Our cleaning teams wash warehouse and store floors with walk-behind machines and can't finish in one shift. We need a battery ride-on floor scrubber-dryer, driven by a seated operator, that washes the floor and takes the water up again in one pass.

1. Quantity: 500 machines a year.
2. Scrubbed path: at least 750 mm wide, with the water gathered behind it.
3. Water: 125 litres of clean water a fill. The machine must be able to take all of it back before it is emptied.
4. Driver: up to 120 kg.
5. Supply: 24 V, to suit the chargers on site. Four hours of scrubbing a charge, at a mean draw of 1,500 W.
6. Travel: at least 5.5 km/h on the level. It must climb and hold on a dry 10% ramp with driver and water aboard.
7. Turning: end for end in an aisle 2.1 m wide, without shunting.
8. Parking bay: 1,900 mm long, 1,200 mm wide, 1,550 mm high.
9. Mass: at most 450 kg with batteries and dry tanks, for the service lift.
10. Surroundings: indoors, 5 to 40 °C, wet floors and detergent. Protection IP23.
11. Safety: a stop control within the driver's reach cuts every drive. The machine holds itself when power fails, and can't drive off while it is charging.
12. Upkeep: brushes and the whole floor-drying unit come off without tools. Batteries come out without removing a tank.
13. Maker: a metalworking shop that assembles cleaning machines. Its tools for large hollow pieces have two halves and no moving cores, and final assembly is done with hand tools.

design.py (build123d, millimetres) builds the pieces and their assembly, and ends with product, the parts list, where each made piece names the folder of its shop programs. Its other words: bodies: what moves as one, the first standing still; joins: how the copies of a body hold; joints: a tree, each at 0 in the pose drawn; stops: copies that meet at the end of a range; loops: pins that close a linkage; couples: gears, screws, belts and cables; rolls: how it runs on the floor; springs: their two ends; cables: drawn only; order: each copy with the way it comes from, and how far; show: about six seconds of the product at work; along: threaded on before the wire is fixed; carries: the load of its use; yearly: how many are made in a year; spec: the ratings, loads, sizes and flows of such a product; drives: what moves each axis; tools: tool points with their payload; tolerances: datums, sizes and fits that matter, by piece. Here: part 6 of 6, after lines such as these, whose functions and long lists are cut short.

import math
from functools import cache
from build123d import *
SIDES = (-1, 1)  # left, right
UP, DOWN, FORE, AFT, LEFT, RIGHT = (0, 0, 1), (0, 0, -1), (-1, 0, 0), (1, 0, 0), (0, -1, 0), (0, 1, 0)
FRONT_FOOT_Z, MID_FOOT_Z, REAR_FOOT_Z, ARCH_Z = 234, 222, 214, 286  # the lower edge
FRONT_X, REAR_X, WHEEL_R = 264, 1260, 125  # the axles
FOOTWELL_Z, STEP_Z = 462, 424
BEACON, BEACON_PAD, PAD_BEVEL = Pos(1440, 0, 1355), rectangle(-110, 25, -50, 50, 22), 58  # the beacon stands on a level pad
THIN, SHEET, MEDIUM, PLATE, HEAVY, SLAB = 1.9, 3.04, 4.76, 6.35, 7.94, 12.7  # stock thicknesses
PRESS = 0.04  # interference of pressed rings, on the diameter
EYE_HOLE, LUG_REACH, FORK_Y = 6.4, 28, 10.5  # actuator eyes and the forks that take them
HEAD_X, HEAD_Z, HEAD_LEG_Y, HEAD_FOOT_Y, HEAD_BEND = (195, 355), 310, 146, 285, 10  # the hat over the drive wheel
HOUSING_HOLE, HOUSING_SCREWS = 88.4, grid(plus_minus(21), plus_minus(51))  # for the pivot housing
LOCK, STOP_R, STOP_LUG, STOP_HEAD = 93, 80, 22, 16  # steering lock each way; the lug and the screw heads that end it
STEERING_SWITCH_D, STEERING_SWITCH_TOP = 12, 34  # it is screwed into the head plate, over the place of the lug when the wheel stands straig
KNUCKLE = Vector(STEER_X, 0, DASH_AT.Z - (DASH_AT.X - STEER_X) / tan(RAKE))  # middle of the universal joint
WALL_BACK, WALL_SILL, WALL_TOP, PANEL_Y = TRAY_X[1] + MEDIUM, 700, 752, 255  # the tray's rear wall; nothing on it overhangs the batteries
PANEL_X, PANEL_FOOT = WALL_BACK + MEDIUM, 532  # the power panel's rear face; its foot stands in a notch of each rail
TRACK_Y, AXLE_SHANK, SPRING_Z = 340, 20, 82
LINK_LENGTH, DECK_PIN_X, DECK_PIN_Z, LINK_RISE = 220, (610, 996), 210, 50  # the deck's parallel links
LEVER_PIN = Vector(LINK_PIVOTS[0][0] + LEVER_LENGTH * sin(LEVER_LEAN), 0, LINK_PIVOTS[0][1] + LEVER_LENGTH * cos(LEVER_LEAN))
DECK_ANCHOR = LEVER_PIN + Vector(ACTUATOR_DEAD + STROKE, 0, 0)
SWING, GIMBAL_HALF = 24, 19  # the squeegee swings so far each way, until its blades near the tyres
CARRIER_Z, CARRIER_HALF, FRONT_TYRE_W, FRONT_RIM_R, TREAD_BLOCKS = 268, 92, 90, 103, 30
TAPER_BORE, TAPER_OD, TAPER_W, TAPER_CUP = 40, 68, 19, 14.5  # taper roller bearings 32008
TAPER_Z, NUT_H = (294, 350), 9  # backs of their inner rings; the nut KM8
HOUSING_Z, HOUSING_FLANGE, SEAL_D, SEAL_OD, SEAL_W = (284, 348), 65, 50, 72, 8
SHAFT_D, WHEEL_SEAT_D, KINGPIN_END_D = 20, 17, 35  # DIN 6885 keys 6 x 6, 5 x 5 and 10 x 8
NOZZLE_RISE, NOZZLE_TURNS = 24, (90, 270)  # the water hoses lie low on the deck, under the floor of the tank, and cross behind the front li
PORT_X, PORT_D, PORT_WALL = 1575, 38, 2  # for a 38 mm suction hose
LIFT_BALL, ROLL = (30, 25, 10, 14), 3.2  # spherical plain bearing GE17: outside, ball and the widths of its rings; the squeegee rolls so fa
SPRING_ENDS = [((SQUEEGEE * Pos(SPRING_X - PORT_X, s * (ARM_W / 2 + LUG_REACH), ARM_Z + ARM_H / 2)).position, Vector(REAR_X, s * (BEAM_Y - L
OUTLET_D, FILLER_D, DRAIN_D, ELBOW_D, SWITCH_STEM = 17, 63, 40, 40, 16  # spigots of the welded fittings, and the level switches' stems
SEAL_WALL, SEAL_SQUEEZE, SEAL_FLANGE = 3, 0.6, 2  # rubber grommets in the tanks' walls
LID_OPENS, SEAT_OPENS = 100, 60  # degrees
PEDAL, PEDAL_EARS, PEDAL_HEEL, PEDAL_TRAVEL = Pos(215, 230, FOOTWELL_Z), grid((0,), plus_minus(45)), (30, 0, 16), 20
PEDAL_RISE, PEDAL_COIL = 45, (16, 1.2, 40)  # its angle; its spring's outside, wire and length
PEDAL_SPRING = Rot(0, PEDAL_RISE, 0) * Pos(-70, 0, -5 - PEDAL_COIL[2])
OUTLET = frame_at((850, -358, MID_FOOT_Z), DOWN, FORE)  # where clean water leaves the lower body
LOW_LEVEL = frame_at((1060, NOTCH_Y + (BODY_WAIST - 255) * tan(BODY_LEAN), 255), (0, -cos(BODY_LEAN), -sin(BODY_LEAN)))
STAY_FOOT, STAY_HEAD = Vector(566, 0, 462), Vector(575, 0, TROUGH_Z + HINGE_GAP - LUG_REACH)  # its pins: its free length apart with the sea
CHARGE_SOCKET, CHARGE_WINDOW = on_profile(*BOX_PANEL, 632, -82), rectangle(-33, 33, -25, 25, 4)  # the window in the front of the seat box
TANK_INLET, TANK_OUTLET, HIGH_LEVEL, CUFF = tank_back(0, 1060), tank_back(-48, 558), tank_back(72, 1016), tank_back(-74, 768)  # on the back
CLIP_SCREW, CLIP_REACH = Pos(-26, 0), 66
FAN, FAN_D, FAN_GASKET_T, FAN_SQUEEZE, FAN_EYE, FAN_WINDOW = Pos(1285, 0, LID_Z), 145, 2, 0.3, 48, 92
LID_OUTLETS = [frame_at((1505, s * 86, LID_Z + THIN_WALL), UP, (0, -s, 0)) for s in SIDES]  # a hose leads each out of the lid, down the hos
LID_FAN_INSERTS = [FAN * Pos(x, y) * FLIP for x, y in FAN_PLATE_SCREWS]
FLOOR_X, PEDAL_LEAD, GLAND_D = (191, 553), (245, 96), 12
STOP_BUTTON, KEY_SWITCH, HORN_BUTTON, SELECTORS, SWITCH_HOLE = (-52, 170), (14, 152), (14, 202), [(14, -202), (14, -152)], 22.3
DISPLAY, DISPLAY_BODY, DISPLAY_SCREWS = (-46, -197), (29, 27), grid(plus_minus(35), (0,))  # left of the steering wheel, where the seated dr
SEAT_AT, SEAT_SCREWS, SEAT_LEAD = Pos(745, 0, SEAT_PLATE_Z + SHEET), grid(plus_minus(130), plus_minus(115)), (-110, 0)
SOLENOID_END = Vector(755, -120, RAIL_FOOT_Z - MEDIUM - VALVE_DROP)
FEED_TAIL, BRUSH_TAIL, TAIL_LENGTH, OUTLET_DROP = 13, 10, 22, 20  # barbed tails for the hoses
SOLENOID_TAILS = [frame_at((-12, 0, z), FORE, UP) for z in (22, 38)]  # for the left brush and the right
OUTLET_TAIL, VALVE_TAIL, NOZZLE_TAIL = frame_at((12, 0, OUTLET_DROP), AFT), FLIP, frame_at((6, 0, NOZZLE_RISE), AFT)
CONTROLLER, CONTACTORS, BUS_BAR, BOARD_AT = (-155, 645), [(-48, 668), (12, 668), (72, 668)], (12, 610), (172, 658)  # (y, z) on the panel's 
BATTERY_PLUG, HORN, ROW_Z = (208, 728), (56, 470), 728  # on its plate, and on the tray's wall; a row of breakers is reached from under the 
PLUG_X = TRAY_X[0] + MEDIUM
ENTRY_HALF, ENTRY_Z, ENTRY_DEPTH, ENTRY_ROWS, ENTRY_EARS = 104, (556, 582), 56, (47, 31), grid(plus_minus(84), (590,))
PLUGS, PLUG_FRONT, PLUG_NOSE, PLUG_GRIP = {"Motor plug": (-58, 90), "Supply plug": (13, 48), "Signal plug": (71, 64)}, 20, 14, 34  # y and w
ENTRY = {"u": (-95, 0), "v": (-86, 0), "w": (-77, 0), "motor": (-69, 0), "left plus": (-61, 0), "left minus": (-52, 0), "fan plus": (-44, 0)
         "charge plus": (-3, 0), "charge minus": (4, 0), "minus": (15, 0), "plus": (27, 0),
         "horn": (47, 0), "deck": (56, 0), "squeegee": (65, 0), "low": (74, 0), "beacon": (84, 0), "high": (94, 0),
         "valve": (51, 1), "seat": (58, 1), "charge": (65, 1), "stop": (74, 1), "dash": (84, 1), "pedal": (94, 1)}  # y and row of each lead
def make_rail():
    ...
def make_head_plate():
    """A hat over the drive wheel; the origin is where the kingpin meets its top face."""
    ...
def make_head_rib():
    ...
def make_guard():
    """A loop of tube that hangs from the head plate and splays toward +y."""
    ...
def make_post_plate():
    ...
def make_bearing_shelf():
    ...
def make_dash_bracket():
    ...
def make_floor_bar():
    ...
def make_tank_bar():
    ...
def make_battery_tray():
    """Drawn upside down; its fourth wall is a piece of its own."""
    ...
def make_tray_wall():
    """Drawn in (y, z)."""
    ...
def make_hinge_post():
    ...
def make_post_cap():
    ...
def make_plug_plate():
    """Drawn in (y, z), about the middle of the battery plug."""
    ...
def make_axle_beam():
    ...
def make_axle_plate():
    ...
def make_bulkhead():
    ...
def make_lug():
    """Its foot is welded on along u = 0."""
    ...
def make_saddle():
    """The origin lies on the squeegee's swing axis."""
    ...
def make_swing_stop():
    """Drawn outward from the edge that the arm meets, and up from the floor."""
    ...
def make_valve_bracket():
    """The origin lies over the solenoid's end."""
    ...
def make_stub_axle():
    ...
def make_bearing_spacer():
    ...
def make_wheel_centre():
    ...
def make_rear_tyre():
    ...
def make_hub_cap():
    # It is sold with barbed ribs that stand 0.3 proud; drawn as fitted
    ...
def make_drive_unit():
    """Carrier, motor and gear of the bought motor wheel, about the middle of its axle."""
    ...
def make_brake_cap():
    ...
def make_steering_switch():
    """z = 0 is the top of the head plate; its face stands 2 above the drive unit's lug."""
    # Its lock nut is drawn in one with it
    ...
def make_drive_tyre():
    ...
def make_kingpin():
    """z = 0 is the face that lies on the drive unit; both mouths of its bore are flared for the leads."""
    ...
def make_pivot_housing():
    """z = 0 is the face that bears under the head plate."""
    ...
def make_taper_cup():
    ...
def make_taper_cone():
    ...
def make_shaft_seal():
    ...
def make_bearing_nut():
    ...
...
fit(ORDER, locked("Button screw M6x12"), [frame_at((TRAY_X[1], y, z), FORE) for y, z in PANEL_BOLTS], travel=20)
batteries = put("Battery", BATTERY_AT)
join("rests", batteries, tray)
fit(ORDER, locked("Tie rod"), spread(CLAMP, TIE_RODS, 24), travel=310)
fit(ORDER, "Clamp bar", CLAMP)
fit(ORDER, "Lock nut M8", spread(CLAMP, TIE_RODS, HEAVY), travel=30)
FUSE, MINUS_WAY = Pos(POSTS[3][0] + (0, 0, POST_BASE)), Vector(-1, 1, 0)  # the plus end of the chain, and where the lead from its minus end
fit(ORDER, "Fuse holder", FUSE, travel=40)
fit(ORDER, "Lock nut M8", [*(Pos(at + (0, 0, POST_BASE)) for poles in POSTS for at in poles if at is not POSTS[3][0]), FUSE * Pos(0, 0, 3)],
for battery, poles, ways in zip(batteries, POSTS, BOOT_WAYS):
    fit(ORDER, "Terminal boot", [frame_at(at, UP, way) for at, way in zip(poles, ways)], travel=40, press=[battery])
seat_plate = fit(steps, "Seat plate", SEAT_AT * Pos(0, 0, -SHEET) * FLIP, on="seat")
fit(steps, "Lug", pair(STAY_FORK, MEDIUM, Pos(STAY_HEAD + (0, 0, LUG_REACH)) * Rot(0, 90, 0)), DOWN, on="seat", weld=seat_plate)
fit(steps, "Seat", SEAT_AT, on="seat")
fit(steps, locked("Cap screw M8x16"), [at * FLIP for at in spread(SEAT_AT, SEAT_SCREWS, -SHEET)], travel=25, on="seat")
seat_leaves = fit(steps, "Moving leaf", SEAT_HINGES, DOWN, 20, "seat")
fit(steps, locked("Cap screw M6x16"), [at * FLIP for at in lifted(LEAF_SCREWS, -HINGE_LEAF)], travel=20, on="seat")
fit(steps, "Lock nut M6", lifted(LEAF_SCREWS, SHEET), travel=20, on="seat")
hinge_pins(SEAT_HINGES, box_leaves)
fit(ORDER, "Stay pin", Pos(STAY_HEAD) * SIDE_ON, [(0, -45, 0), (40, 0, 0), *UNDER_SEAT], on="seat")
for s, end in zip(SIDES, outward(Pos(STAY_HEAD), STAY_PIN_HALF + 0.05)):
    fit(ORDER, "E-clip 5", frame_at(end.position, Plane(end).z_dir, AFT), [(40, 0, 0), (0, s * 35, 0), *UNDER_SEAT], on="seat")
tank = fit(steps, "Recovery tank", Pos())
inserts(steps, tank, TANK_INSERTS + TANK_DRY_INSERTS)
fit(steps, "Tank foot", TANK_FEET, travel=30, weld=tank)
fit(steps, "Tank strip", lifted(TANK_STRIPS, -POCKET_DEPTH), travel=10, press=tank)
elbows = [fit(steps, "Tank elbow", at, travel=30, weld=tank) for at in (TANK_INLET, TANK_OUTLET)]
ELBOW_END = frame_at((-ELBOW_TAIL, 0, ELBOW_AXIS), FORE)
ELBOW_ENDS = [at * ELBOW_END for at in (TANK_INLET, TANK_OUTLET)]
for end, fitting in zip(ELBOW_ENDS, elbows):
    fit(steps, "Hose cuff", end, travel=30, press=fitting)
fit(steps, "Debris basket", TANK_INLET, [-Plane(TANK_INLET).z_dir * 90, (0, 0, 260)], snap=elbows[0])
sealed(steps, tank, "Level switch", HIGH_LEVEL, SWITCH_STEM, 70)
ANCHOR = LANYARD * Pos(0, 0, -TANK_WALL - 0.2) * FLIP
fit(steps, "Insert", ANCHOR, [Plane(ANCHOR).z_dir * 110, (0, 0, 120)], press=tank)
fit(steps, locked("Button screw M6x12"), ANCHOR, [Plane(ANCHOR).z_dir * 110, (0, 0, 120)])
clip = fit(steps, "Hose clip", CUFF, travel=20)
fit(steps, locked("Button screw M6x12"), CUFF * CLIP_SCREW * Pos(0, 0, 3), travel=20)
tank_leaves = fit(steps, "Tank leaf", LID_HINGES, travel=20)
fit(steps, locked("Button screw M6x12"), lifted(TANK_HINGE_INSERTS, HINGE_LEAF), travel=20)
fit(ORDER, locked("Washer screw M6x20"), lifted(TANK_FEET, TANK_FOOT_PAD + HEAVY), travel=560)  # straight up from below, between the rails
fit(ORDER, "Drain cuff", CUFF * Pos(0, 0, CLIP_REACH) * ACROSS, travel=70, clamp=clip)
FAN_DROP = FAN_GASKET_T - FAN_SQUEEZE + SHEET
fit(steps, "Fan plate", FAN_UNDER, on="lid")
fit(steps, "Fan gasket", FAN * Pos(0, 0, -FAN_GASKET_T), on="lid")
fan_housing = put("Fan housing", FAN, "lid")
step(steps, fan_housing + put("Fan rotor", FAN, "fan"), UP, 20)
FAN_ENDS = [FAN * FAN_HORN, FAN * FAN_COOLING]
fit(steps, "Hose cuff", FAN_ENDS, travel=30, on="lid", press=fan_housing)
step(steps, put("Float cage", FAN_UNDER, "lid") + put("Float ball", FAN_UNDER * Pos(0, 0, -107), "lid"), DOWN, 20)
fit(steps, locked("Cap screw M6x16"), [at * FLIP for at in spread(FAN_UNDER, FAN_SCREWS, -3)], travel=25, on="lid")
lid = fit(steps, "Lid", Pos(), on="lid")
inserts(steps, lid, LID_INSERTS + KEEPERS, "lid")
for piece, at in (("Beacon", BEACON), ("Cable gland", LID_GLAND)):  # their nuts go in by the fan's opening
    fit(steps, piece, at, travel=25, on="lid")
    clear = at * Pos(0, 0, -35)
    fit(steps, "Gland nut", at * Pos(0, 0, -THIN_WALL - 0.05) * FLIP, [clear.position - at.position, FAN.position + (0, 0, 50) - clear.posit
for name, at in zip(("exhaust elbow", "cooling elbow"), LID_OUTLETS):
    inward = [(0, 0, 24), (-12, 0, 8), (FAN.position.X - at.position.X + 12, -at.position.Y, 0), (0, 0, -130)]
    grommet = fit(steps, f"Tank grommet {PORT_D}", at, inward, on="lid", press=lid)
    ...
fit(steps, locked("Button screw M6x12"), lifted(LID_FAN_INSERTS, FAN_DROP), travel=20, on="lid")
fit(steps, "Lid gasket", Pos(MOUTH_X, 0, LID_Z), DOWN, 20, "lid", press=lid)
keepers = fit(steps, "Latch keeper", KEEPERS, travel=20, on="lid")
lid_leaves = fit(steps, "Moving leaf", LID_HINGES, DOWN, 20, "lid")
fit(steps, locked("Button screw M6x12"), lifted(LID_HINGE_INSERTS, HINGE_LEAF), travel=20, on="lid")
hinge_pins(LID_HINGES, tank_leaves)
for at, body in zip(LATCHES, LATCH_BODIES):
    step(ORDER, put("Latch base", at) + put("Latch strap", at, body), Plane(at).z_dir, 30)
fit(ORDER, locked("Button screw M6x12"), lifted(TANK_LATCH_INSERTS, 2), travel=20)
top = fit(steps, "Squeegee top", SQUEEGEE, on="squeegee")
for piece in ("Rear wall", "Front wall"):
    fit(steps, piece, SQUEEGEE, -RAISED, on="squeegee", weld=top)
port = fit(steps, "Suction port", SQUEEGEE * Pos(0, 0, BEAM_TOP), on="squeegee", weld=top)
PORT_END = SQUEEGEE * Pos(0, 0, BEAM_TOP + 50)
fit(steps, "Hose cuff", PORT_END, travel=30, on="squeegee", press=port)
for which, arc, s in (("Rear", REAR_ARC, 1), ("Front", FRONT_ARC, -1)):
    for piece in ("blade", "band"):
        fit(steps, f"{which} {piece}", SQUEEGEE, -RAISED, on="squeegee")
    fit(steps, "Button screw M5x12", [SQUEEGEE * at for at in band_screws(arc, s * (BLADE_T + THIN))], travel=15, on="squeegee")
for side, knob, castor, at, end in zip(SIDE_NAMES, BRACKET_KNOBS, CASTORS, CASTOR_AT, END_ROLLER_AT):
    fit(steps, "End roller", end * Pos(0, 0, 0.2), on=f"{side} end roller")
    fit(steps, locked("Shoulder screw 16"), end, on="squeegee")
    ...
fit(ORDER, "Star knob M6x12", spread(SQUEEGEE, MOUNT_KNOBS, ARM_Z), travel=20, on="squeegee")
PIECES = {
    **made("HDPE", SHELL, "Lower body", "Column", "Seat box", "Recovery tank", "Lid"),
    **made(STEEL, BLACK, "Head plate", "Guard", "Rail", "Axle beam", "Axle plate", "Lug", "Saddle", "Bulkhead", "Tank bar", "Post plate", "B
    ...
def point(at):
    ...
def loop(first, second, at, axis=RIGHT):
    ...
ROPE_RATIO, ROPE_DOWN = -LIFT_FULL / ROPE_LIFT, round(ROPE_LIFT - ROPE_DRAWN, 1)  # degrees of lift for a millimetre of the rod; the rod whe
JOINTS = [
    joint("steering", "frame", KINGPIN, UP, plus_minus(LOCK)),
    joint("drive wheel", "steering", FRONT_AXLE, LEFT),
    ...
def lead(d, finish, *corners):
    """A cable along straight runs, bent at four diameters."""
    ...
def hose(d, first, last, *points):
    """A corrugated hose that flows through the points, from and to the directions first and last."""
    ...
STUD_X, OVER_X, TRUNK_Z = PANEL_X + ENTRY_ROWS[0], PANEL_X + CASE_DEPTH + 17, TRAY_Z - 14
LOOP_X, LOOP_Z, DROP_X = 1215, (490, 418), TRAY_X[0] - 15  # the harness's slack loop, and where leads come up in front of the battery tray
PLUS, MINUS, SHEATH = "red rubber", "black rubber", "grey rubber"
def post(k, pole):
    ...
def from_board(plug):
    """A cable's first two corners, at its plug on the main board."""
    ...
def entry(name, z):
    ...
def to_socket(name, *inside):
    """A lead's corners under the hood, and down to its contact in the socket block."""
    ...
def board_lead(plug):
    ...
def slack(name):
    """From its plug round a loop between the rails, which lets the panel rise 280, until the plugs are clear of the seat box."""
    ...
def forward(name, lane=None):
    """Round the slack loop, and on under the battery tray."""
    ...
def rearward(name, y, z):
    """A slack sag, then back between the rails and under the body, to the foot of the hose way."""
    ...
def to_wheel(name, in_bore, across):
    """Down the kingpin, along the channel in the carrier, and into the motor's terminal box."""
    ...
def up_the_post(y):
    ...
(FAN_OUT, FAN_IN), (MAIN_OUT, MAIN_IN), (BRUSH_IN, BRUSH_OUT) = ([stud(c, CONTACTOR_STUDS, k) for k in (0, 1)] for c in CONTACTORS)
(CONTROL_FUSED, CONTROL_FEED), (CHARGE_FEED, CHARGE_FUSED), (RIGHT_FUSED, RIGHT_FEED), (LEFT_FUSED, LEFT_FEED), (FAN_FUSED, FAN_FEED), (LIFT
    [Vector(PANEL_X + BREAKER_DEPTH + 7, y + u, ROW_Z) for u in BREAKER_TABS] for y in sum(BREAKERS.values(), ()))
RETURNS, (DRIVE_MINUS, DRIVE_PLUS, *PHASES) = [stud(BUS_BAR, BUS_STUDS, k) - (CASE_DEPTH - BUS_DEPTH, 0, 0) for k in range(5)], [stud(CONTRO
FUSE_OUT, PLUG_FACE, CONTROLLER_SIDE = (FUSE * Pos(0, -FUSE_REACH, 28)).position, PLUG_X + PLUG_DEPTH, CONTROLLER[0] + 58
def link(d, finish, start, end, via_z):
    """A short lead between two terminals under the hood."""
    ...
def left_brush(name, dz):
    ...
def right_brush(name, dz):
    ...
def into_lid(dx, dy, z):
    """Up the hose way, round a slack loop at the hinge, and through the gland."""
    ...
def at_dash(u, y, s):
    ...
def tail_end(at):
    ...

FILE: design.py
# Supply: four 6 V batteries in series, 24 V, 260 Ah, through a 150 A fuse on the plus post, the battery plug and the panel's supply plug; leads of 25 mm2, and all returns meet on the bus bar.
#   The charging socket feeds in behind the battery plug, through a 40 A breaker and two leads of 6 mm2. All breakers are reset by hand.
#   Drive wheel, 37 A and 110 A peak, with its 8 N m brake and Hall encoder: traction controller; three leads of 10 mm2 and a seven-core cable through the kingpin.
#   The steering switch has four cores to the traction controller, which allows full speed only while it reads straight and has read a bend since the key was turned, and a crawl if its two outputs agree.
#   Brush motors, 26 A each: brush contactor, and a 30 A breaker and two leads of 10 mm2 each. Fan, 25 A: fan contactor and a 30 A breaker; two leads of 4 mm2 through the lid's gland.
# 24 V control, 3 A: a 10 A breaker, 1.5 mm2, and the main board with a fuse of its own. Two bridges drive the actuators, 2 A each, from a feed behind the main contactor with a 10 A breaker, and read their potentiometers;
#   low-side switches drive the three contactor coils, the water valve, the beacon and the horn, which sounds in reverse; the horn button grounds the horn by a core of the dash's cable.
# 5 V, 0.2 A, made on the main board: selectors (two contacts and two lines each), pedal, seat switch and both level switches. Serial lines reach the display and the traction controller.
#   A pedal signal outside 0.5 to 4.5 V is a fault and stops the drive. The pedal's enable switch has two cores of its own, to the traction controller, which brakes whenever it is open.
# Leads end in ring lugs under nuts, or in keyed plugs, and ropes in crimped eyes; only the batteries' nuts and the panel's plugs are drawn
CABLES = [
    # Batteries, battery plug and charging socket
    *(lead(10, MINUS, post(k + 1, 1), post(k, 0)) for k in range(3)),
    lead(10, PLUS, FUSE_OUT, (800, 175, BATTERY_PLUG[1]), (690, BATTERY_PLUG[0] + 12, BATTERY_PLUG[1]), (PLUG_FACE, BATTERY_PLUG[0] + 12, BATTERY_PLUG[1])),
    lead(10, MINUS, post(0, 1), post(0, 1) + MINUS_WAY * 36, (740, -140, BATTERY_PLUG[1]), (670, 20, BATTERY_PLUG[1]), (670, BATTERY_PLUG[0] - 12, BATTERY_PLUG[1]), (PLUG_FACE, BATTERY_PLUG[0] - 12, BATTERY_PLUG[1])),
    *(lead(10, finish, *forward(name, lane), (DROP_X, lane, TRUNK_Z), (DROP_X, lane, z - 70), (538, 100, z), (538, 160, z), (544, BATTERY_PLUG[0] + u, z + 55), (544, BATTERY_PLUG[0] + u, BATTERY_PLUG[1]), (PLUG_X, BATTERY_PLUG[0] + u, BATTERY_PLUG[1]))
      for finish, name, lane, u, z in ((PLUS, "plus", 38, 12, 580), (MINUS, "minus", 26, -12, 598))),
    *(lead(5.5, finish, *forward(name, lane), (DROP_X, lane, TRUNK_Z), (DROP_X, lane, 520), (DROP_X, y, 590), (DROP_X, y, 628), CHARGE_SOCKET * Pos(0, v, -46))
      for finish, name, lane, v, y in ((PLUS, "charge plus", -32, -8, -90), (MINUS, "charge minus", -24, 8, -74))),
    lead(4, SHEATH, *forward("charge"), (DROP_X, ENTRY["charge"][0], TRUNK_Z), (DROP_X, ENTRY["charge"][0], 480), (545, ENTRY["charge"][0], 520), (545, -40, 540), (DROP_X - 8, -82, 580), (DROP_X - 8, -82, 611), CHARGE_SOCKET * Pos(-18, 0, -46)),
    # Under the hood
    lead(10, PLUS, MAIN_IN, (OVER_X - 2, ENTRY["plus"][0], 640), (OVER_X - 2, ENTRY["plus"][0], 604), entry("plus", ENTRY_Z[1])),
    lead(10, MINUS, RETURNS[2], entry("minus", ENTRY_Z[1])),
    link(9, PLUS, MAIN_OUT, BRUSH_IN, 640),
    lead(6, PLUS, MAIN_OUT, FAN_IN),
    lead(9, PLUS, MAIN_OUT, (OVER_X - 2, -30, 690), (OVER_X - 2, -95, 690), DRIVE_PLUS),
    lead(9, MINUS, DRIVE_MINUS, DRIVE_MINUS + (8, 10, -42), (OVER_X - 2, -60, 645), RETURNS[0]),
    lead(5.5, PLUS, *to_socket("charge plus", CHARGE_FEED, (OVER_X, -30, 700), (OVER_X, -12, 625))),
    lead(5.5, MINUS, RETURNS[1], entry("charge minus", ENTRY_Z[1])),
    link(5.5, PLUS, CHARGE_FUSED, MAIN_IN, 705),
    lead(5.5, PLUS, MAIN_IN, (OVER_X - 2, 22, 700), CONTROL_FEED),
    *(lead(7, SHEATH, phase, entry(name, phase.Z + 8), entry(name, ENTRY_Z[1])) for name, phase in zip("uvw", PHASES)),
    lead(5, SHEATH, *to_socket("motor", (PANEL_X + 26, CONTROLLER_SIDE, 620), (PANEL_X + 26, ENTRY["motor"][0], 620))),
    lead(4, SHEATH, *to_socket("steering", (PANEL_X + ENTRY_ROWS[1], CONTROLLER_SIDE, 604), (PANEL_X + ENTRY_ROWS[1], ENTRY["steering"][0], 604))),
    *(link(7, PLUS, BRUSH_OUT, feed, z) for feed, z in ((RIGHT_FEED, 698), (LEFT_FEED, 690))),
    lead(7, PLUS, *to_socket("left plus", LEFT_FUSED, (OVER_X - 2, -88, 690))),
    lead(7, PLUS, *to_socket("right plus", RIGHT_FUSED, (OVER_X - 2, -62, 700), (OVER_X, -22, 700), (OVER_X, -21, 625))),
    link(4.5, PLUS, FAN_OUT, FAN_FEED, 708),
    lead(4.5, PLUS, *to_socket("fan plus", FAN_FUSED, (OVER_X, -112, 705), (OVER_X, -44, 625))),
    *(lead(d, MINUS, *to_socket(name, RETURNS[0])) for d, name in ((7, "left minus"), (7, "right minus"), (4.5, "fan minus"))),
    *(lead(d, SHEATH, *board_lead(name)) for d, names in ((3, ["horn"]), (4, ["beacon", "high", "low", "valve", "seat", "charge"]), (5, ["squeegee", "deck", "pedal"]), (6, ["stop", "dash"])) for name in names),
    lead(4, SHEATH, *from_board("traction"), (OVER_X, -84, 712), (PANEL_X + 24, -84, 690), (PANEL_X + 24, CONTROLLER_SIDE, 670)),
    lead(3, PLUS, *from_board("supply"), (OVER_X, 0, 730), CONTROL_FUSED),
    lead(3, PLUS, MAIN_OUT, (OVER_X + 3, 4, 700), (OVER_X + 3, 10, 720), LIFT_FEED),
    lead(3, PLUS, *from_board("supply"), (OVER_X + 3, 60, 722), LIFT_FUSED),
    lead(3, MINUS, *from_board("supply"), (OVER_X, 60, 640), RETURNS[4] + (8, 6, 18), RETURNS[4]),
    *(lead(3, SHEATH, *from_board("coils"), (OVER_X, y + 14, z + 46), (PANEL_X + 28, y + 14, z + 46), (PANEL_X + 28, y + 14, z + 27)) for y, z in CONTACTORS),
    # The harness, from the motor plug
    *(lead(7, SHEATH, *to_wheel(name, in_bore, across)) for name, in_bore, across in zip("uvw", ((-5.1, 1), (0, 5.8), (5.1, 1)), (-11.5, -4, 11.5))),
    lead(5, SHEATH, *to_wheel("motor", (0, -5.2), 4)),
    lead(4, SHEATH, *forward("steering"), (425, ENTRY["steering"][0], TRUNK_Z), (400, 0, HEAD_Z + 54), (FRONT_X + STOP_R, 0, HEAD_Z + 54), (FRONT_X + STOP_R, 0, HEAD_Z + STEERING_SWITCH_TOP)),
    *(lead(7, finish, *way(f"{side} {pole}", dz)) for side, way in (("left", left_brush), ("right", right_brush)) for finish, pole, dz in ((PLUS, "plus", 4), (MINUS, "minus", -4))),
    lead(4.5, PLUS, *rearward("fan plus", 30, 470), *into_lid(0, -3, 1275), ("lid", FAN * Pos(44, 6, 120))),
    lead(4.5, MINUS, *rearward("fan minus", 35, 462), *into_lid(2.6, 1.5, 1280), ("lid", FAN * Pos(43, 12, 126))),
    # and from the signal plug
    lead(4, SHEATH, *rearward("beacon", 35, 478), *into_lid(-2.6, 1.5, 1260)[:-1], ("lid", BEACON * Pos(0, 0, -70)), ("lid", BEACON * Pos(0, 0, 2))),
    lead(4, SHEATH, *rearward("high", 26, 486), (1526, 30, 600), (1534, 72, 900), HIGH_LEVEL * Pos(0, 0, 38), HIGH_LEVEL * Pos(0, 0, SEAL_FLANGE + 14)),
    lead(4, SHEATH, *slack("low"), (1060, ENTRY["low"][0], LOOP_Z[1]), (1055, 100, 380), (1050, 100, 228), (1055, 128, 228), LOW_LEVEL * Pos(0, 0, 26), LOW_LEVEL * Pos(0, 0, SEAL_FLANGE + 14)),
    lead(5, SHEATH, *slack("squeegee"), (1100, ENTRY["squeegee"][0], LOOP_Z[1]), (1100, ENTRY["squeegee"][0], 370), (1270, 70, 370), (HANGER.X - 38, 70, HANGER.Z - 30), ("squeegee actuator", HANGER + (-38, 22, -30))),
    lead(5, SHEATH, *slack("deck"), (990, ENTRY["deck"][0], LOOP_Z[1] - 6), (975, ENTRY["deck"][0], 329), ("deck actuator", DECK_ANCHOR + (-29, 22, -38))),
    lead(4, SHEATH, *forward("valve"), (760, ENTRY["valve"][0], TRUNK_Z), (730, 20, 345), SOLENOID * Pos(35, 115, 23), SOLENOID * Pos(35, 15, 23)),
    lead(5, SHEATH, *forward("pedal"), (430, PEDAL_LEAD[1], TRUNK_Z), (*PEDAL_LEAD, TRUNK_Z + 6), (*PEDAL_LEAD, FOOTWELL_Z + 24), PEDAL * Pos(30, -36, 10)),
    lead(6, SHEATH, *forward("stop"), *up_the_post(73), at_dash(STOP_BUTTON[0], 60, -80), at_dash(*STOP_BUTTON, -80), at_dash(*STOP_BUTTON, -44)),
    lead(6, SHEATH, *forward("dash"), *up_the_post(83), at_dash(-62, 20, -62), at_dash(DISPLAY[0], DISPLAY[1] + 10, -62), at_dash(DISPLAY[0], DISPLAY[1] + 10, -21)),
    *(lead(3, PLUS, at_dash(*a, -35), at_dash(*b, -35)) for a, b in (((STOP_BUTTON[0] + 10, STOP_BUTTON[1] - 9), (KEY_SWITCH[0] - 10, KEY_SWITCH[1] + 9)), [(u, v + 20 * way) for (u, v), way in zip(SELECTORS, (1, -1))])),
    lead(4, SHEATH, at_dash(DISPLAY[0] + 20, DISPLAY[1], -21), at_dash(DISPLAY[0] + 20, DISPLAY[1], -35), at_dash(SELECTORS[0][0] - 10, DISPLAY[1], -35)),
    lead(3, SHEATH, at_dash(DISPLAY[0] - 16, DISPLAY[1] + 20, -21), at_dash(DISPLAY[0] - 26, DISPLAY[1] + 40, -54), at_dash(-72, 130, -54), at_dash(*HORN_BUTTON, -64), at_dash(*HORN_BUTTON, -44)),
    lead(4, SHEATH, *forward("seat"), (DROP_X + 6, ENTRY["seat"][0], TRUNK_Z), (DROP_X + 6, ENTRY["seat"][0], 748), (720, 60, 748), (720, 0, 745), ("seat", SEAT_AT * Pos(*SEAT_LEAD, -43)), ("seat", SEAT_AT * Pos(*SEAT_LEAD, 0))),
    lead(3, SHEATH, *slack("horn"), (WALL_BACK + 16, ENTRY["horn"][0], LOOP_Z[1]), (WALL_BACK + 16, HORN[0] - 40, LOOP_Z[1] + 12), (WALL_BACK + 16, HORN[0] - 40, HORN[1]), (WALL_BACK + 16, HORN[0] - 27, HORN[1])),
    # Clean water falls to the valves and to both brushes, about 3.5 litres a minute: no hose rises to the floor of the tank
    lead(17, "black rubber", tail_end(OUTLET * OUTLET_TAIL), (SOLENOID_END.X, OUTLET.position.Y, MID_FOOT_Z - OUTLET_DROP), tail_end(VALVE * VALVE_TAIL)),
    lead(13, "black rubber", tail_end(SOLENOID * SOLENOID_TAILS[0]), SOLENOID * SOLENOID_TAILS[0] * Pos(0, 0, 96), ("deck", NOZZLE_AT[0] * Pos(160, 80, NOZZLE_RISE)), ("deck", NOZZLE_AT[0] * Pos(160, 0, NOZZLE_RISE)), ("deck", tail_end(NOZZLE_AT[0] * NOZZLE_TAIL))),
    lead(13, "black rubber", tail_end(SOLENOID * SOLENOID_TAILS[1]), SOLENOID * SOLENOID_TAILS[1] * Pos(0, 0, 78), (842, -8, 208), ("deck", NOZZLE_AT[1] * Pos(160, 105, NOZZLE_RISE + 8)), ("deck", NOZZLE_AT[1] * Pos(92, 105, NOZZLE_RISE)), ("deck", NOZZLE_AT[1] * Pos(74, 0, NOZZLE_RISE)), ("deck", tail_end(NOZZLE_AT[1] * NOZZLE_TAIL))),
    # The suction hose and the drain hose, both corrugated, so that they stretch
    hose(PORT_D, RAISED, Plane(TANK_INLET).x_dir, ("squeegee", PORT_END), ("squeegee", (1571, 0, 240)), (1586, 0, 390), (1556, 0, 500), (1538, 0, 620), (1534, 0, 840), ELBOW_ENDS[0]),
    hose(PORT_D, DOWN, Plane(CUFF).x_dir, ELBOW_ENDS[1], (1540, -48, 415), (1580, -46, 322), (1645, -62, 298), (1672, -108, 232), (1642, -160, 208), (1597, -168, 290), (1586, -128, 420), (1540, -96, 540), (1541, -84, 630), CUFF * Pos(-47, 0, CLIP_REACH)),
    # In the lid: the fan's wet exhaust, and the warm air from its motor
    *(hose(PORT_D, (0, s, 0), (0, -s, 0), *(("lid", at) for at in (start, *((x, s * y, z) for x, y, z in way), outlet * Pos(0, 0, SEAL_FLANGE) * ELBOW_END)))
      for s, start, outlet, way in zip(SIDES, FAN_ENDS, LID_OUTLETS, ([(1270, 205, 1204), (1370, 255, 1198), (1470, 228, 1194)], [(1305, 185, 1268), (1385, 250, 1230), (1472, 228, 1198)]))),
    # The squeegee's lifting rope, and the lid's retaining rope, which hangs in the tank and is taut when the lid is open
    lead(3, "stainless steel", ("squeegee rod", ROD_EYE - (0, 0, 10)), ("squeegee", ROPE_LUG * Pos(0, 0, LUG_REACH + 10))),
    lead(3, "stainless steel", ANCHOR * Pos(0, 0, 4), ANCHOR * Pos(0, 0, 20), (1170, 52, 845), (1220, 10, 845), ("lid", LID_FAN_INSERTS[1] * Pos(0, 0, FAN_DROP + 4))),
]

product = {
    "name": "Ride-on floor scrubber",
    "yearly": 500,
    "pieces": PIECES,

    "bodies": BODIES,
    "joins": JOINS,
    "joints": JOINTS,
    "stops": [
        *({"joint": "steering", "at": s * LOCK, "between": ["Drive unit-1", stop]} for s, stop in zip(SIDES, steering_stops)),
        *({"joint": "squeegee swing", "at": s * SWING, "between": [arm[0], stop]} for s, stop in zip(SIDES, swing_stops)),
        *({"joint": "squeegee roll", "at": s * ROLL, "between": [cheek, gimbal[0]]} for s, cheek in zip(SIDES[::-1], cheeks)),
        {"joint": "lid", "at": LID_OPENS, "between": [lid_leaves[0], tank_leaves[0]]},
        {"joint": "seat", "at": SEAT_OPENS, "between": [seat_leaves[0], box_leaves[0]]},
        {"joint": "seat", "at": 0, "between": [seat_plate[0], buffers[0]]},
    ],
    "loops": [
        loop("joint cross", "lower shaft", KNUCKLE + (15, 0, 0), AFT),
        loop("deck rod", "front link", LEVER_PIN),  # the pin leaves the end of its slot once the floor carries the deck
        loop("rear link", "deck", (DECK_PIN_X[1], 0, DECK_PIN_Z)),
        loop("stay tube", "seat", STAY_HEAD),
    ],
    "couples": [
        {"follows": "steering", "drive": "lower shaft", "between": ["Chain wheel-1", "Small sprocket-1"], "belt": "Chain-1"},
        {"follows": "squeegee pivot", "drive": "squeegee lift", "ratio": ROPE_RATIO, "cable": True},
    ],
    "rolls": {"along": list(FORE), "wheels": [["drive wheel", "Drive tyre-1"], ["left wheel", "Rear tyre-1"], ["right wheel", "Rear tyre-2"]], "driven_by": "drive wheel"},
    "springs": [{"copy": f"Centring spring-{k + 1}", "from": ["squeegee", point(near)], "to": ["frame", point(far)]} for k, (near, far) in enumerate(SPRING_ENDS)]
    + [{"copy": "Pedal spring-1", "from": ["frame", point(PEDAL_HINGE * PEDAL_SPRING)], "to": ["pedal", point(PEDAL_HINGE * PEDAL_SPRING * Pos(0, 0, PEDAL_COIL[2]))]}],
    "drives": [
        {"joint": "drive wheel", "by": ["Drive unit-1", "Drive tyre-1"], "rated": 50, "peak": 155, "speed": 780, "brake": True},
        {"joint": "deck lift", "by": ["Deck actuator-1", "Deck actuator rod-1"], "rated": 1500, "peak": 2000, "speed": 6},
        {"joint": "squeegee lift", "by": ["Squeegee actuator-1", "Squeegee actuator rod-1"], "rated": 750, "peak": 1000, "speed": 10},
        *({"joint": body, "by": [f"Brush motor-{k + 1}", f"Brush motor shaft-{k + 1}"], "rated": 21, "peak": 50, "speed": 1200} for k, body in enumerate(BRUSH_BODIES)),
        {"joint": "fan", "by": ["Fan housing-1", "Fan rotor-1"], "rated": 0.3, "peak": 0.8, "speed": 90000},
    ],
    "cables": CABLES,
    "order": ORDER,
    "show": [
        {"move": {"pedal": 15, "deck lift": 36, "squeegee lift": ROPE_DOWN, "left brush": 360, "right brush": 360}, "seconds": 1.2},
        {"move": {"drive wheel": 360, "left brush": 1440, "right brush": 1440, "fan": 1440}, "seconds": 1.6, "steady": True},
        {"move": {"steering wheel": 200, "squeegee swing": -15, "left brush": 2160, "right brush": 2160, "fan": 2520}, "seconds": 1.2},
        {"move": {"steering wheel": -200, "squeegee swing": 15, "left brush": 2880, "right brush": 2880, "fan": 3600}, "seconds": 1.4},
        {"move": {"steering wheel": 0, "squeegee swing": 0, "pedal": 0, "deck lift": 0, "squeegee lift": -ROPE_DRAWN}, "seconds": 1.2},
    ],
    "tools": [{"on": "Seat-1", "at": [750, 0, 902], "payload_kg": 120}, {"on": "Recovery tank-1", "at": [1310, 0, 552], "payload_kg": 125}],  # the driver, and the water at the end of a run
    "carries": [{"on": ["Seat-1"], "newtons": 1200}],
    "tolerances": {
        "Kingpin": {"general": "ISO 2768-mK", "datums": [[40, 0, 0], [SEAL_D / 2, 0, -1]],
                    "features": [{"at": [0, 0, TAPER_Z[0] + 8 - CARRIER_Z], "d": TAPER_BORE + PRESS / 2, "size": "h6", "ra": 0.8}]},
        "Pivot housing": {"general": "ISO 2768-mK", "datums": [[55, 0, 0], [(HOUSING_HOLE - 0.4) / 2, 0, 4]],
                          "features": [{"at": [0, 0, z - HEAD_Z + HEAVY], "size": "H7", "position": 0.05, "ra": 1.6} for z in (TAPER_Z[0] + 10, TAPER_Z[1] - 10)]},
    },
    "spec": {
        "size": [1620, 1090, 1407],
        "grams": 390000,
        "volts": 24, "watts": 1500, "run_hours": 4, "ip": 23,  # the mean draw while scrubbing; the motors together are rated 2350 W
        "flows": [{"of": "water", "bar": 0.04, "in": point(VALVE * VALVE_TAIL * Pos(0, 0, TAIL_LENGTH - 3)), "out": point(SOLENOID * SOLENOID_TAILS[0] * Pos(0, 0, TAIL_LENGTH - 3)), "bore": 6},
                  {"of": "water", "bar": 0.04, "in": point(OUTLET * Pos(0, 0, -3)), "out": point(OUTLET * OUTLET_TAIL * Pos(0, 0, TAIL_LENGTH - 3)), "bore": 8}],
    },
}

if __name__ == "__main__":
    assembly = Compound(children=[
        *[at * make_head_plate() for at in PLACES["Head plate"]],  # Head plate
        *[at * make_guard() for at in PLACES["Guard"]],  # Guard
        *[at * make_rail() for at in PLACES["Rail"]],  # Rail
        *[at * make_head_rib() for at in PLACES["Head rib"]],  # Head rib
        *[at * make_axle_beam() for at in PLACES["Axle beam"]],  # Axle beam
        *[at * make_axle_plate() for at in PLACES["Axle plate"]],  # Axle plate
        *[at * make_lug() for at in PLACES["Lug"]],  # Lug
        *[at * make_saddle() for at in PLACES["Saddle"]],  # Saddle
        *[at * make_bulkhead() for at in PLACES["Bulkhead"]],  # Bulkhead
        *[at * make_tank_bar() for at in PLACES["Tank bar"]],  # Tank bar
        *[at * make_post_plate() for at in PLACES["Post plate"]],  # Post plate
        *[at * make_bearing_shelf() for at in PLACES["Bearing shelf"]],  # Bearing shelf
        *[at * make_dash_bracket() for at in PLACES["Dash bracket"]],  # Dash bracket
        *[at * make_floor_bar() for at in PLACES["Floor bar"]],  # Floor bar
        *[at * make_power_panel() for at in PLACES["Power panel"]],  # Power panel
        *[at * make_battery_tray() for at in PLACES["Battery tray"]],  # Battery tray
        *[at * make_stay_post() for at in PLACES["Stay post"]],  # Stay post
        *[at * make_stub_axle() for at in PLACES["Stub axle"]],  # Stub axle
        *[at * make_nut(AXLE_SHANK, 18, 24) for at in PLACES["Lock nut M20"]],  # Lock nut M20
        *[at * make_wheel_centre() for at in PLACES["Wheel centre"]],  # Wheel centre
        *[at * make_rear_tyre() for at in PLACES["Rear tyre"]],  # Rear tyre
        *[at * make_wheel_bearing_inner_ring() for at in PLACES["Wheel bearing inner ring"]],  # Wheel bearing inner ring
        *[at * make_wheel_bearing_outer_ring() for at in PLACES["Wheel bearing outer ring"]],  # Wheel bearing outer ring
        *[at * make_bearing_spacer() for at in PLACES["Bearing spacer"]],  # Bearing spacer
        *[at * make_end_washer() for at in PLACES["End washer"]],  # End washer
        *[at * make_cap_screw(8, 16) for at in PLACES["Cap screw M8x16, thread lock"]],  # Cap screw M8x16, thread lock
        *[at * make_hub_cap() for at in PLACES["Hub cap"]],  # Hub cap
        *[at * make_bearing_unit() for at in PLACES["Bearing unit"]],  # Bearing unit
        *[at * make_bearing_unit_ring() for at in PLACES["Bearing unit ring"]],  # Bearing unit ring
        *[at * make_cap_screw(10, 25) for at in PLACES["Cap screw M10x25, thread lock"]],  # Cap screw M10x25, thread lock
        *[at * make_lower_shaft() for at in PLACES["Lower shaft"]],  # Lower shaft
        *[at * make_parallel_key(SHAFT_D) for at in PLACES["Parallel key 6"]],  # Parallel key 6
        *[at * make_small_sprocket() for at in PLACES["Small sprocket"]],  # Small sprocket
        *[at * make_set_screw(6, 6) for at in PLACES["Set screw M6x6, thread lock"]],  # Set screw M6x6, thread lock
        *[at * make_pivot_housing() for at in PLACES["Pivot housing"]],  # Pivot housing
        *[at * make_taper_cup() for at in PLACES["Pivot bearing cup"]],  # Pivot bearing cup
        *[at * make_taper_cone() for at in PLACES["Pivot bearing cone"]],  # Pivot bearing cone
        *[at * make_shaft_seal() for at in PLACES["Pivot seal"]],  # Pivot seal
        *[at * make_cap_screw(10, 16) for at in PLACES["Cap screw M10x16, thread lock"]],  # Cap screw M10x16, thread lock
        *[at * make_nut(10, 5) for at in PLACES["Thin nut M10"]],  # Thin nut M10
        *[at * make_drive_unit() for at in PLACES["Drive unit"]],  # Drive unit
        *[at * make_brake_cap() for at in PLACES["Brake cap"]],  # Brake cap
        *[at * make_drive_tyre() for at in PLACES["Drive tyre"]],  # Drive tyre
        *[at * make_kingpin() for at in PLACES["Kingpin"]],  # Kingpin
        *[at * make_cap_screw(8, 25) for at in PLACES["Cap screw M8x25, thread lock"]],  # Cap screw M8x25, thread lock
        *[at * make_bearing_nut() for at in PLACES["Bearing nut"]],  # Bearing nut
        *[at * make_parallel_key(KINGPIN_END_D) for at in PLACES["Parallel key 10"]],  # Parallel key 10
        *[at * make_chain_wheel() for at in PLACES["Chain wheel"]],  # Chain wheel
        *[at * make_set_screw(6, 8) for at in PLACES["Set screw M6x8, thread lock"]],  # Set screw M6x8, thread lock
        *[at * make_chain() for at in PLACES["Chain"]],  # Chain
        *[at * make_lower_yoke() for at in PLACES["Lower yoke"]],  # Lower yoke
        *[at * make_upper_yoke() for at in PLACES["Upper yoke"]],  # Upper yoke
        *[at * make_joint_cross() for at in PLACES["Joint cross"]],  # Joint cross
        *[at * make_upper_shaft() for at in PLACES["Upper shaft"]],  # Upper shaft
        *[at * make_spring_pin() for at in PLACES["Spring pin"]],  # Spring pin
        *[at * make_actuator() for at in PLACES["Deck actuator"]],  # Deck actuator
        *[at * make_actuator_rod() for at in PLACES["Deck actuator rod"]],  # Deck actuator rod
        *[at * make_eye_pin() for at in PLACES["Eye pin"]],  # Eye pin
        *[at * make_e_clip(5) for at in PLACES["E-clip 5"]],  # E-clip 5
        *[at * make_link_tube() for at in PLACES["Link tube"]],  # Link tube
        *[at * make_lift_lever() for at in PLACES["Lift lever"]],  # Lift lever
        *[at * make_link_plate() for at in PLACES["Link plate"]],  # Link plate
        *[at * make_flanged_bush() for at in PLACES["Flanged bush"]],  # Flanged bush
        *[at * make_link_pin() for at in PLACES["Link pin"]],  # Link pin
        *[at * make_e_clip(9) for at in PLACES["E-clip 9"]],  # E-clip 9
        *[at * make_e_clip(12) for at in PLACES["E-clip 12"]],  # E-clip 12
        *[at * make_cap_screw(8, 12) for at in PLACES["Cap screw M8x12, thread lock"]],  # Cap screw M8x12, thread lock
        *[at * make_gimbal_block() for at in PLACES["Gimbal block"]],  # Gimbal block
        *[at * make_squeegee_arm() for at in PLACES["Squeegee arm"]],  # Squeegee arm
        *[at * make_squeegee_mount() for at in PLACES["Squeegee mount"]],  # Squeegee mount
        *[at * make_arm_cheek() for at in PLACES["Arm cheek"]],  # Arm cheek
        *[at * make_lift_pin() for at in PLACES["Lift pin"]],  # Lift pin
        *[at * make_centring_spring() for at in PLACES["Centring spring"]],  # Centring spring

        *[at * make_actuator() for at in PLACES["Squeegee actuator"]],  # Squeegee actuator
        *[at * make_actuator_rod() for at in PLACES["Squeegee actuator rod"]],  # Squeegee actuator rod
        *[at * make_deck_pan() for at in PLACES["Deck pan"]],  # Deck pan
        *[at * make_deck_bracket() for at in PLACES["Deck bracket"]],  # Deck bracket
        *[at * make_nut(8, 6.8) for at in PLACES["Nut M8"]],  # Nut M8
        *[at * make_hose_tail() for at in PLACES["Hose tail"]],  # Hose tail
        *[at * make_strip_brush() for at in PLACES["Strip brush"]],  # Strip brush
        *[at * make_deck_roller() for at in PLACES["Deck roller"]],  # Deck roller
        *[at * make_shoulder_screw(40) for at in PLACES["Shoulder screw 40, thread lock"]],  # Shoulder screw 40, thread lock
        *[at * make_brush_motor() for at in PLACES["Brush motor"]],  # Brush motor
        *[at * make_brush_motor_shaft() for at in PLACES["Brush motor shaft"]],  # Brush motor shaft
        *[at * make_nut(8, 6.8, 9.2) for at in PLACES["Lock nut M8"]],  # Lock nut M8
        *[at * make_brush_hub() for at in PLACES["Brush hub"]],  # Brush hub
        *[at * make_ring_magnet() for at in PLACES["Ring magnet"]],  # Ring magnet
        *[at * make_disc_brush() for at in PLACES["Disc brush"]],  # Disc brush
        *[at * make_skirt_carrier() for at in PLACES["Skirt carrier"]],  # Skirt carrier
        *[at * make_skirt_blade() for at in PLACES["Skirt blade"]],  # Skirt blade
        *[at * make_skirt_strip() for at in PLACES["Skirt strip"]],  # Skirt strip
        *[at * make_button_screw(5, 12) for at in PLACES["Button screw M5x12"]],  # Button screw M5x12
        *[at * make_star_knob(8, 16) for at in PLACES["Star knob M8x16"]],  # Star knob M8x16
        *[at * make_lower_body() for at in PLACES["Lower body"]],  # Lower body
        *[at * make_insert() for at in PLACES["Insert"]],  # Insert
        *[at * make_filler_neck() for at in PLACES["Filler neck"]],  # Filler neck
        *[at * make_filler_cap() for at in PLACES["Filler cap"]],  # Filler cap
        *[at * make_tank_grommet(SWITCH_STEM) for at in PLACES["Tank grommet 16"]],  # Tank grommet 16
        *[at * make_level_switch() for at in PLACES["Level switch"]],  # Level switch
        *[at * make_outlet_elbow() for at in PLACES["Outlet elbow"]],  # Outlet elbow
        *[at * make_shut_off_valve() for at in PLACES["Shut-off valve"]],  # Shut-off valve
        *[at * make_strainer() for at in PLACES["Strainer"]],  # Strainer
        *[at * make_solenoid_valve() for at in PLACES["Solenoid valve"]],  # Solenoid valve
        *[at * make_cap_screw(6, 16) for at in PLACES["Cap screw M6x16, thread lock"]],  # Cap screw M6x16, thread lock
        *[at * make_button_screw(6, 12) for at in PLACES["Button screw M6x12, thread lock"]],  # Button screw M6x12, thread lock
        *[at * make_traction_controller() for at in PLACES["Traction controller"]],  # Traction controller
        *[at * make_contactor() for at in PLACES["Contactor"]],  # Contactor
        *[at * make_fuse_holder() for at in PLACES["Fuse holder"]],  # Fuse holder
        *[at * make_bus_bar() for at in PLACES["Bus bar"]],  # Bus bar
        *[at * make_battery_plug() for at in PLACES["Battery plug"]],  # Battery plug
        *[at * make_horn() for at in PLACES["Horn"]],  # Horn
        *[at * make_breaker() for at in PLACES["Brush breaker"]],  # Brush breaker
        *[at * make_breaker() for at in PLACES["Fan breaker"]],  # Fan breaker
        *[at * make_breaker() for at in PLACES["Charge breaker"]],  # Charge breaker
        *[at * make_standoff() for at in PLACES["Standoff"]],  # Standoff
        *[at * make_main_board() for at in PLACES["Main board"]],  # Main board
        *[at * make_cap_screw(3, 6) for at in PLACES["Cap screw M3x6"]],  # Cap screw M3x6
        *[at * make_small_gland() for at in PLACES["Small gland"]],  # Small gland
        *[at * make_cable_gland() for at in PLACES["Cable gland"]],  # Cable gland
        *[at * make_seat_buffer() for at in PLACES["Seat buffer"]],  # Seat buffer
        *[at * make_battery() for at in PLACES["Battery"]],  # Battery
        *[at * make_floor_plate() for at in PLACES["Floor plate"]],  # Floor plate
        *[at * make_tread_mat() for at in PLACES["Tread mat"]],  # Tread mat
        *[at * make_pedal_base() for at in PLACES["Pedal base"]],  # Pedal base
        *[at * make_pedal_spring() for at in PLACES["Pedal spring"]],  # Pedal spring
        *[at * make_pedal() for at in PLACES["Pedal"]],  # Pedal
        *[at * make_column() for at in PLACES["Column"]],  # Column
        *[at * make_nose_strip() for at in PLACES["Nose strip"]],  # Nose strip
        *[at * make_nose_plate() for at in PLACES["Nose plate"]],  # Nose plate
        *[at * make_column_cover() for at in PLACES["Column cover"]],  # Column cover
        *[at * make_dash() for at in PLACES["Dash"]],  # Dash
        *[at * make_switch_body() for at in PLACES["Stop button body"]],  # Stop button body
        *[at * make_stop_button() for at in PLACES["Stop button"]],  # Stop button
        *[at * make_switch_nut() for at in PLACES["Switch nut"]],  # Switch nut
        *[at * make_contact_block() for at in PLACES["Contact block"]],  # Contact block
        *[at * make_switch_body() for at in PLACES["Key switch body"]],  # Key switch body
        *[at * make_switch_key() for at in PLACES["Switch key"]],  # Switch key
        *[at * make_switch_body() for at in PLACES["Selector body"]],  # Selector body
        *[at * make_selector_knob() for at in PLACES["Selector knob"]],  # Selector knob
        *[at * make_display() for at in PLACES["Display"]],  # Display
        *[at * make_steering_boot() for at in PLACES["Steering boot"]],  # Steering boot
        *[at * make_steering_wheel() for at in PLACES["Steering wheel"]],  # Steering wheel
        *[at * make_wheel_cap() for at in PLACES["Wheel cap"]],  # Wheel cap
        *[at * make_gas_spring_tube() for at in PLACES["Gas spring tube"]],  # Gas spring tube
        *[at * make_gas_spring_rod() for at in PLACES["Gas spring rod"]],  # Gas spring rod
        *[at * make_stay_pin() for at in PLACES["Stay pin"]],  # Stay pin
        *[at * make_seat_box() for at in PLACES["Seat box"]],  # Seat box
        *[at * make_box_strip() for at in PLACES["Box strip"]],  # Box strip
        *[at * make_charge_socket() for at in PLACES["Charge socket"]],  # Charge socket
        *[at * make_box_leaf() for at in PLACES["Box leaf"]],  # Box leaf
        *[at * make_seat_plate() for at in PLACES["Seat plate"]],  # Seat plate
        *[at * make_seat() for at in PLACES["Seat"]],  # Seat
        *[at * make_moving_leaf() for at in PLACES["Moving leaf"]],  # Moving leaf
        *[at * make_nut(6, 5.2, 7) for at in PLACES["Lock nut M6"]],  # Lock nut M6
        *[at * make_hinge_pin() for at in PLACES["Hinge pin"]],  # Hinge pin
        *[at * make_recovery_tank() for at in PLACES["Recovery tank"]],  # Recovery tank
        *[at * make_tank_strip() for at in PLACES["Tank strip"]],  # Tank strip
        *[at * make_tank_grommet(PORT_D) for at in PLACES["Tank grommet 38"]],  # Tank grommet 38
        *[at * make_hose_elbow() for at in PLACES["Hose elbow"]],  # Hose elbow
        *[at * make_hose_cuff() for at in PLACES["Hose cuff"]],  # Hose cuff
        *[at * make_debris_basket() for at in PLACES["Debris basket"]],  # Debris basket
        *[at * make_hose_clip() for at in PLACES["Hose clip"]],  # Hose clip
        *[at * make_lid_gasket() for at in PLACES["Lid gasket"]],  # Lid gasket
        *[at * make_tank_leaf() for at in PLACES["Tank leaf"]],  # Tank leaf
        *[at * make_drain_cuff() for at in PLACES["Drain cuff"]],  # Drain cuff
        *[at * make_fan_plate() for at in PLACES["Fan plate"]],  # Fan plate
        *[at * make_fan_gasket() for at in PLACES["Fan gasket"]],  # Fan gasket
        *[at * make_fan_housing() for at in PLACES["Fan housing"]],  # Fan housing
        *[at * make_fan_rotor() for at in PLACES["Fan rotor"]],  # Fan rotor
        *[at * make_float_cage() for at in PLACES["Float cage"]],  # Float cage
        *[at * make_float_ball() for at in PLACES["Float ball"]],  # Float ball
        *[at * make_lid() for at in PLACES["Lid"]],  # Lid
        *[at * make_beacon() for at in PLACES["Beacon"]],  # Beacon
        *[at * make_gland_nut() for at in PLACES["Gland nut"]],  # Gland nut
        *[at * make_latch_keeper() for at in PLACES["Latch keeper"]],  # Latch keeper
        *[at * make_latch_base() for at in PLACES["Latch base"]],  # Latch base
        *[at * make_latch_strap() for at in PLACES["Latch strap"]],  # Latch strap
        *[at * make_squeegee_top() for at in PLACES["Squeegee top"]],  # Squeegee top
        *[at * make_rear_wall() for at in PLACES["Rear wall"]],  # Rear wall
        *[at * make_front_wall() for at in PLACES["Front wall"]],  # Front wall
        *[at * make_suction_port() for at in PLACES["Suction port"]],  # Suction port
        *[at * make_rear_blade() for at in PLACES["Rear blade"]],  # Rear blade
        *[at * make_rear_band() for at in PLACES["Rear band"]],  # Rear band
        *[at * make_front_blade() for at in PLACES["Front blade"]],  # Front blade
        *[at * make_front_band() for at in PLACES["Front band"]],  # Front band
        *[at * make_end_roller() for at in PLACES["End roller"]],  # End roller
        *[at * make_shoulder_screw(16) for at in PLACES["Shoulder screw 16, thread lock"]],  # Shoulder screw 16, thread lock
        *[at * make_castor_bracket() for at in PLACES["Castor bracket"]],  # Castor bracket
        *[at * make_star_knob(6, 12) for at in PLACES["Star knob M6x12"]],  # Star knob M6x12
        *[at * make_castor_stem() for at in PLACES["Castor stem"]],  # Castor stem
        *[at * make_castor_fork() for at in PLACES["Castor fork"]],  # Castor fork
        *[at * make_castor_wheel() for at in PLACES["Castor wheel"]],  # Castor wheel
        *[at * make_nut(8, 4) for at in PLACES["Thin nut M8"]],  # Thin nut M8
        *[at * make_star_knob(8, 0) for at in PLACES["Star knob M8"]],  # Star knob M8
        *[at * make_tray_wall() for at in PLACES["Tray wall"]],  # Tray wall
        *[at * make_hinge_post() for at in PLACES["Hinge post"]],  # Hinge post
        *[at * make_post_cap() for at in PLACES["Post cap"]],  # Post cap
        *[at * make_button_screw(5, 8) for at in PLACES["Button screw M5x8"]],  # Button screw M5x8
        *[at * make_lift_ball_race() for at in PLACES["Lift ball race"]],  # Lift ball race
        *[at * make_lift_ball() for at in PLACES["Lift ball"]],  # Lift ball
        *[at * make_ball_spacer() for at in PLACES["Ball spacer"]],  # Ball spacer
        *[at * make_arm_sleeve() for at in PLACES["Arm sleeve"]],  # Arm sleeve
        *[at * make_cap_screw(8, 70) for at in PLACES["Cap screw M8x70"]],  # Cap screw M8x70
        *[at * make_drain_neck() for at in PLACES["Drain neck"]],  # Drain neck
        *[at * make_drain_cap() for at in PLACES["Drain cap"]],  # Drain cap
        *[at * make_washer_screw(20) for at in PLACES["Washer screw M6x20, thread lock"]],  # Washer screw M6x20, thread lock
        *[at * make_washer_screw(16) for at in PLACES["Washer screw M6x16, thread lock"]],  # Washer screw M6x16, thread lock
        *[at * make_tie_rod() for at in PLACES["Tie rod, thread lock"]],  # Tie rod, thread lock
        *[at * make_clamp_bar() for at in PLACES["Clamp bar"]],  # Clamp bar
        *[at * make_contact_block() for at in PLACES["Stop contact block"]],  # Stop contact block
        *[at * make_contact_block() for at in PLACES["Double contact block"]],  # Double contact block
        *[at * make_hub_ring() for at in PLACES["Hub ring"]],  # Hub ring
        *[at * make_parallel_key(WHEEL_SEAT_D) for at in PLACES["Parallel key 5"]],  # Parallel key 5
        *[at * make_hatch_trim() for at in PLACES["Hatch trim"]],  # Hatch trim
        *[at * make_main_contactor() for at in PLACES["Main contactor"]],  # Main contactor

        *[at * make_socket_block() for at in PLACES["Socket block"]],  # Socket block
        *[at * make_breaker() for at in PLACES["Control breaker"]],  # Control breaker
        *[at * make_breaker() for at in PLACES["Lift breaker"]],  # Lift breaker
        *[at * make_steering_switch() for at in PLACES["Steering switch"]],  # Steering switch
        *[at * make_breaker_boot() for at in PLACES["Breaker boot"]],  # Breaker boot
        *[at * make_hood_gasket() for at in PLACES["Hood gasket"]],  # Hood gasket
        *[at * make_panel_hood() for at in PLACES["Panel hood"]],  # Panel hood
        *[at * make_tank_elbow() for at in PLACES["Tank elbow"]],  # Tank elbow
        *[at * make_tank_foot() for at in PLACES["Tank foot"]],  # Tank foot
        *[at * make_swing_stop() for at in PLACES["Swing stop"]],  # Swing stop
        *[at * make_switch_body() for at in PLACES["Horn button body"]],  # Horn button body
        *[at * make_horn_button() for at in PLACES["Horn button"]],  # Horn button
        *[at * make_panel_plug(PLUGS["Motor plug"][1]) for at in PLACES["Motor plug"]],  # Motor plug
        *[at * make_panel_plug(PLUGS["Supply plug"][1]) for at in PLACES["Supply plug"]],  # Supply plug
        *[at * make_panel_plug(PLUGS["Signal plug"][1]) for at in PLACES["Signal plug"]],  # Signal plug
        *[at * make_terminal_boot() for at in PLACES["Terminal boot"]],  # Terminal boot
        *[at * make_plug_plate() for at in PLACES["Plug plate"]],  # Plug plate
        *[at * make_floor_plug() for at in PLACES["Floor plug"]],  # Floor plug
        *[at * make_clinch_stud() for at in PLACES["Clinch stud"]],  # Clinch stud
        *[at * make_valve_bracket() for at in PLACES["Valve bracket"]],  # Valve bracket
        *[at * make_hose_clamp(FEED_TAIL) for at in PLACES["Hose clamp 13"]],  # Hose clamp 13
        *[at * make_hose_clamp(BRUSH_TAIL) for at in PLACES["Hose clamp 10"]],  # Hose clamp 10
    ])
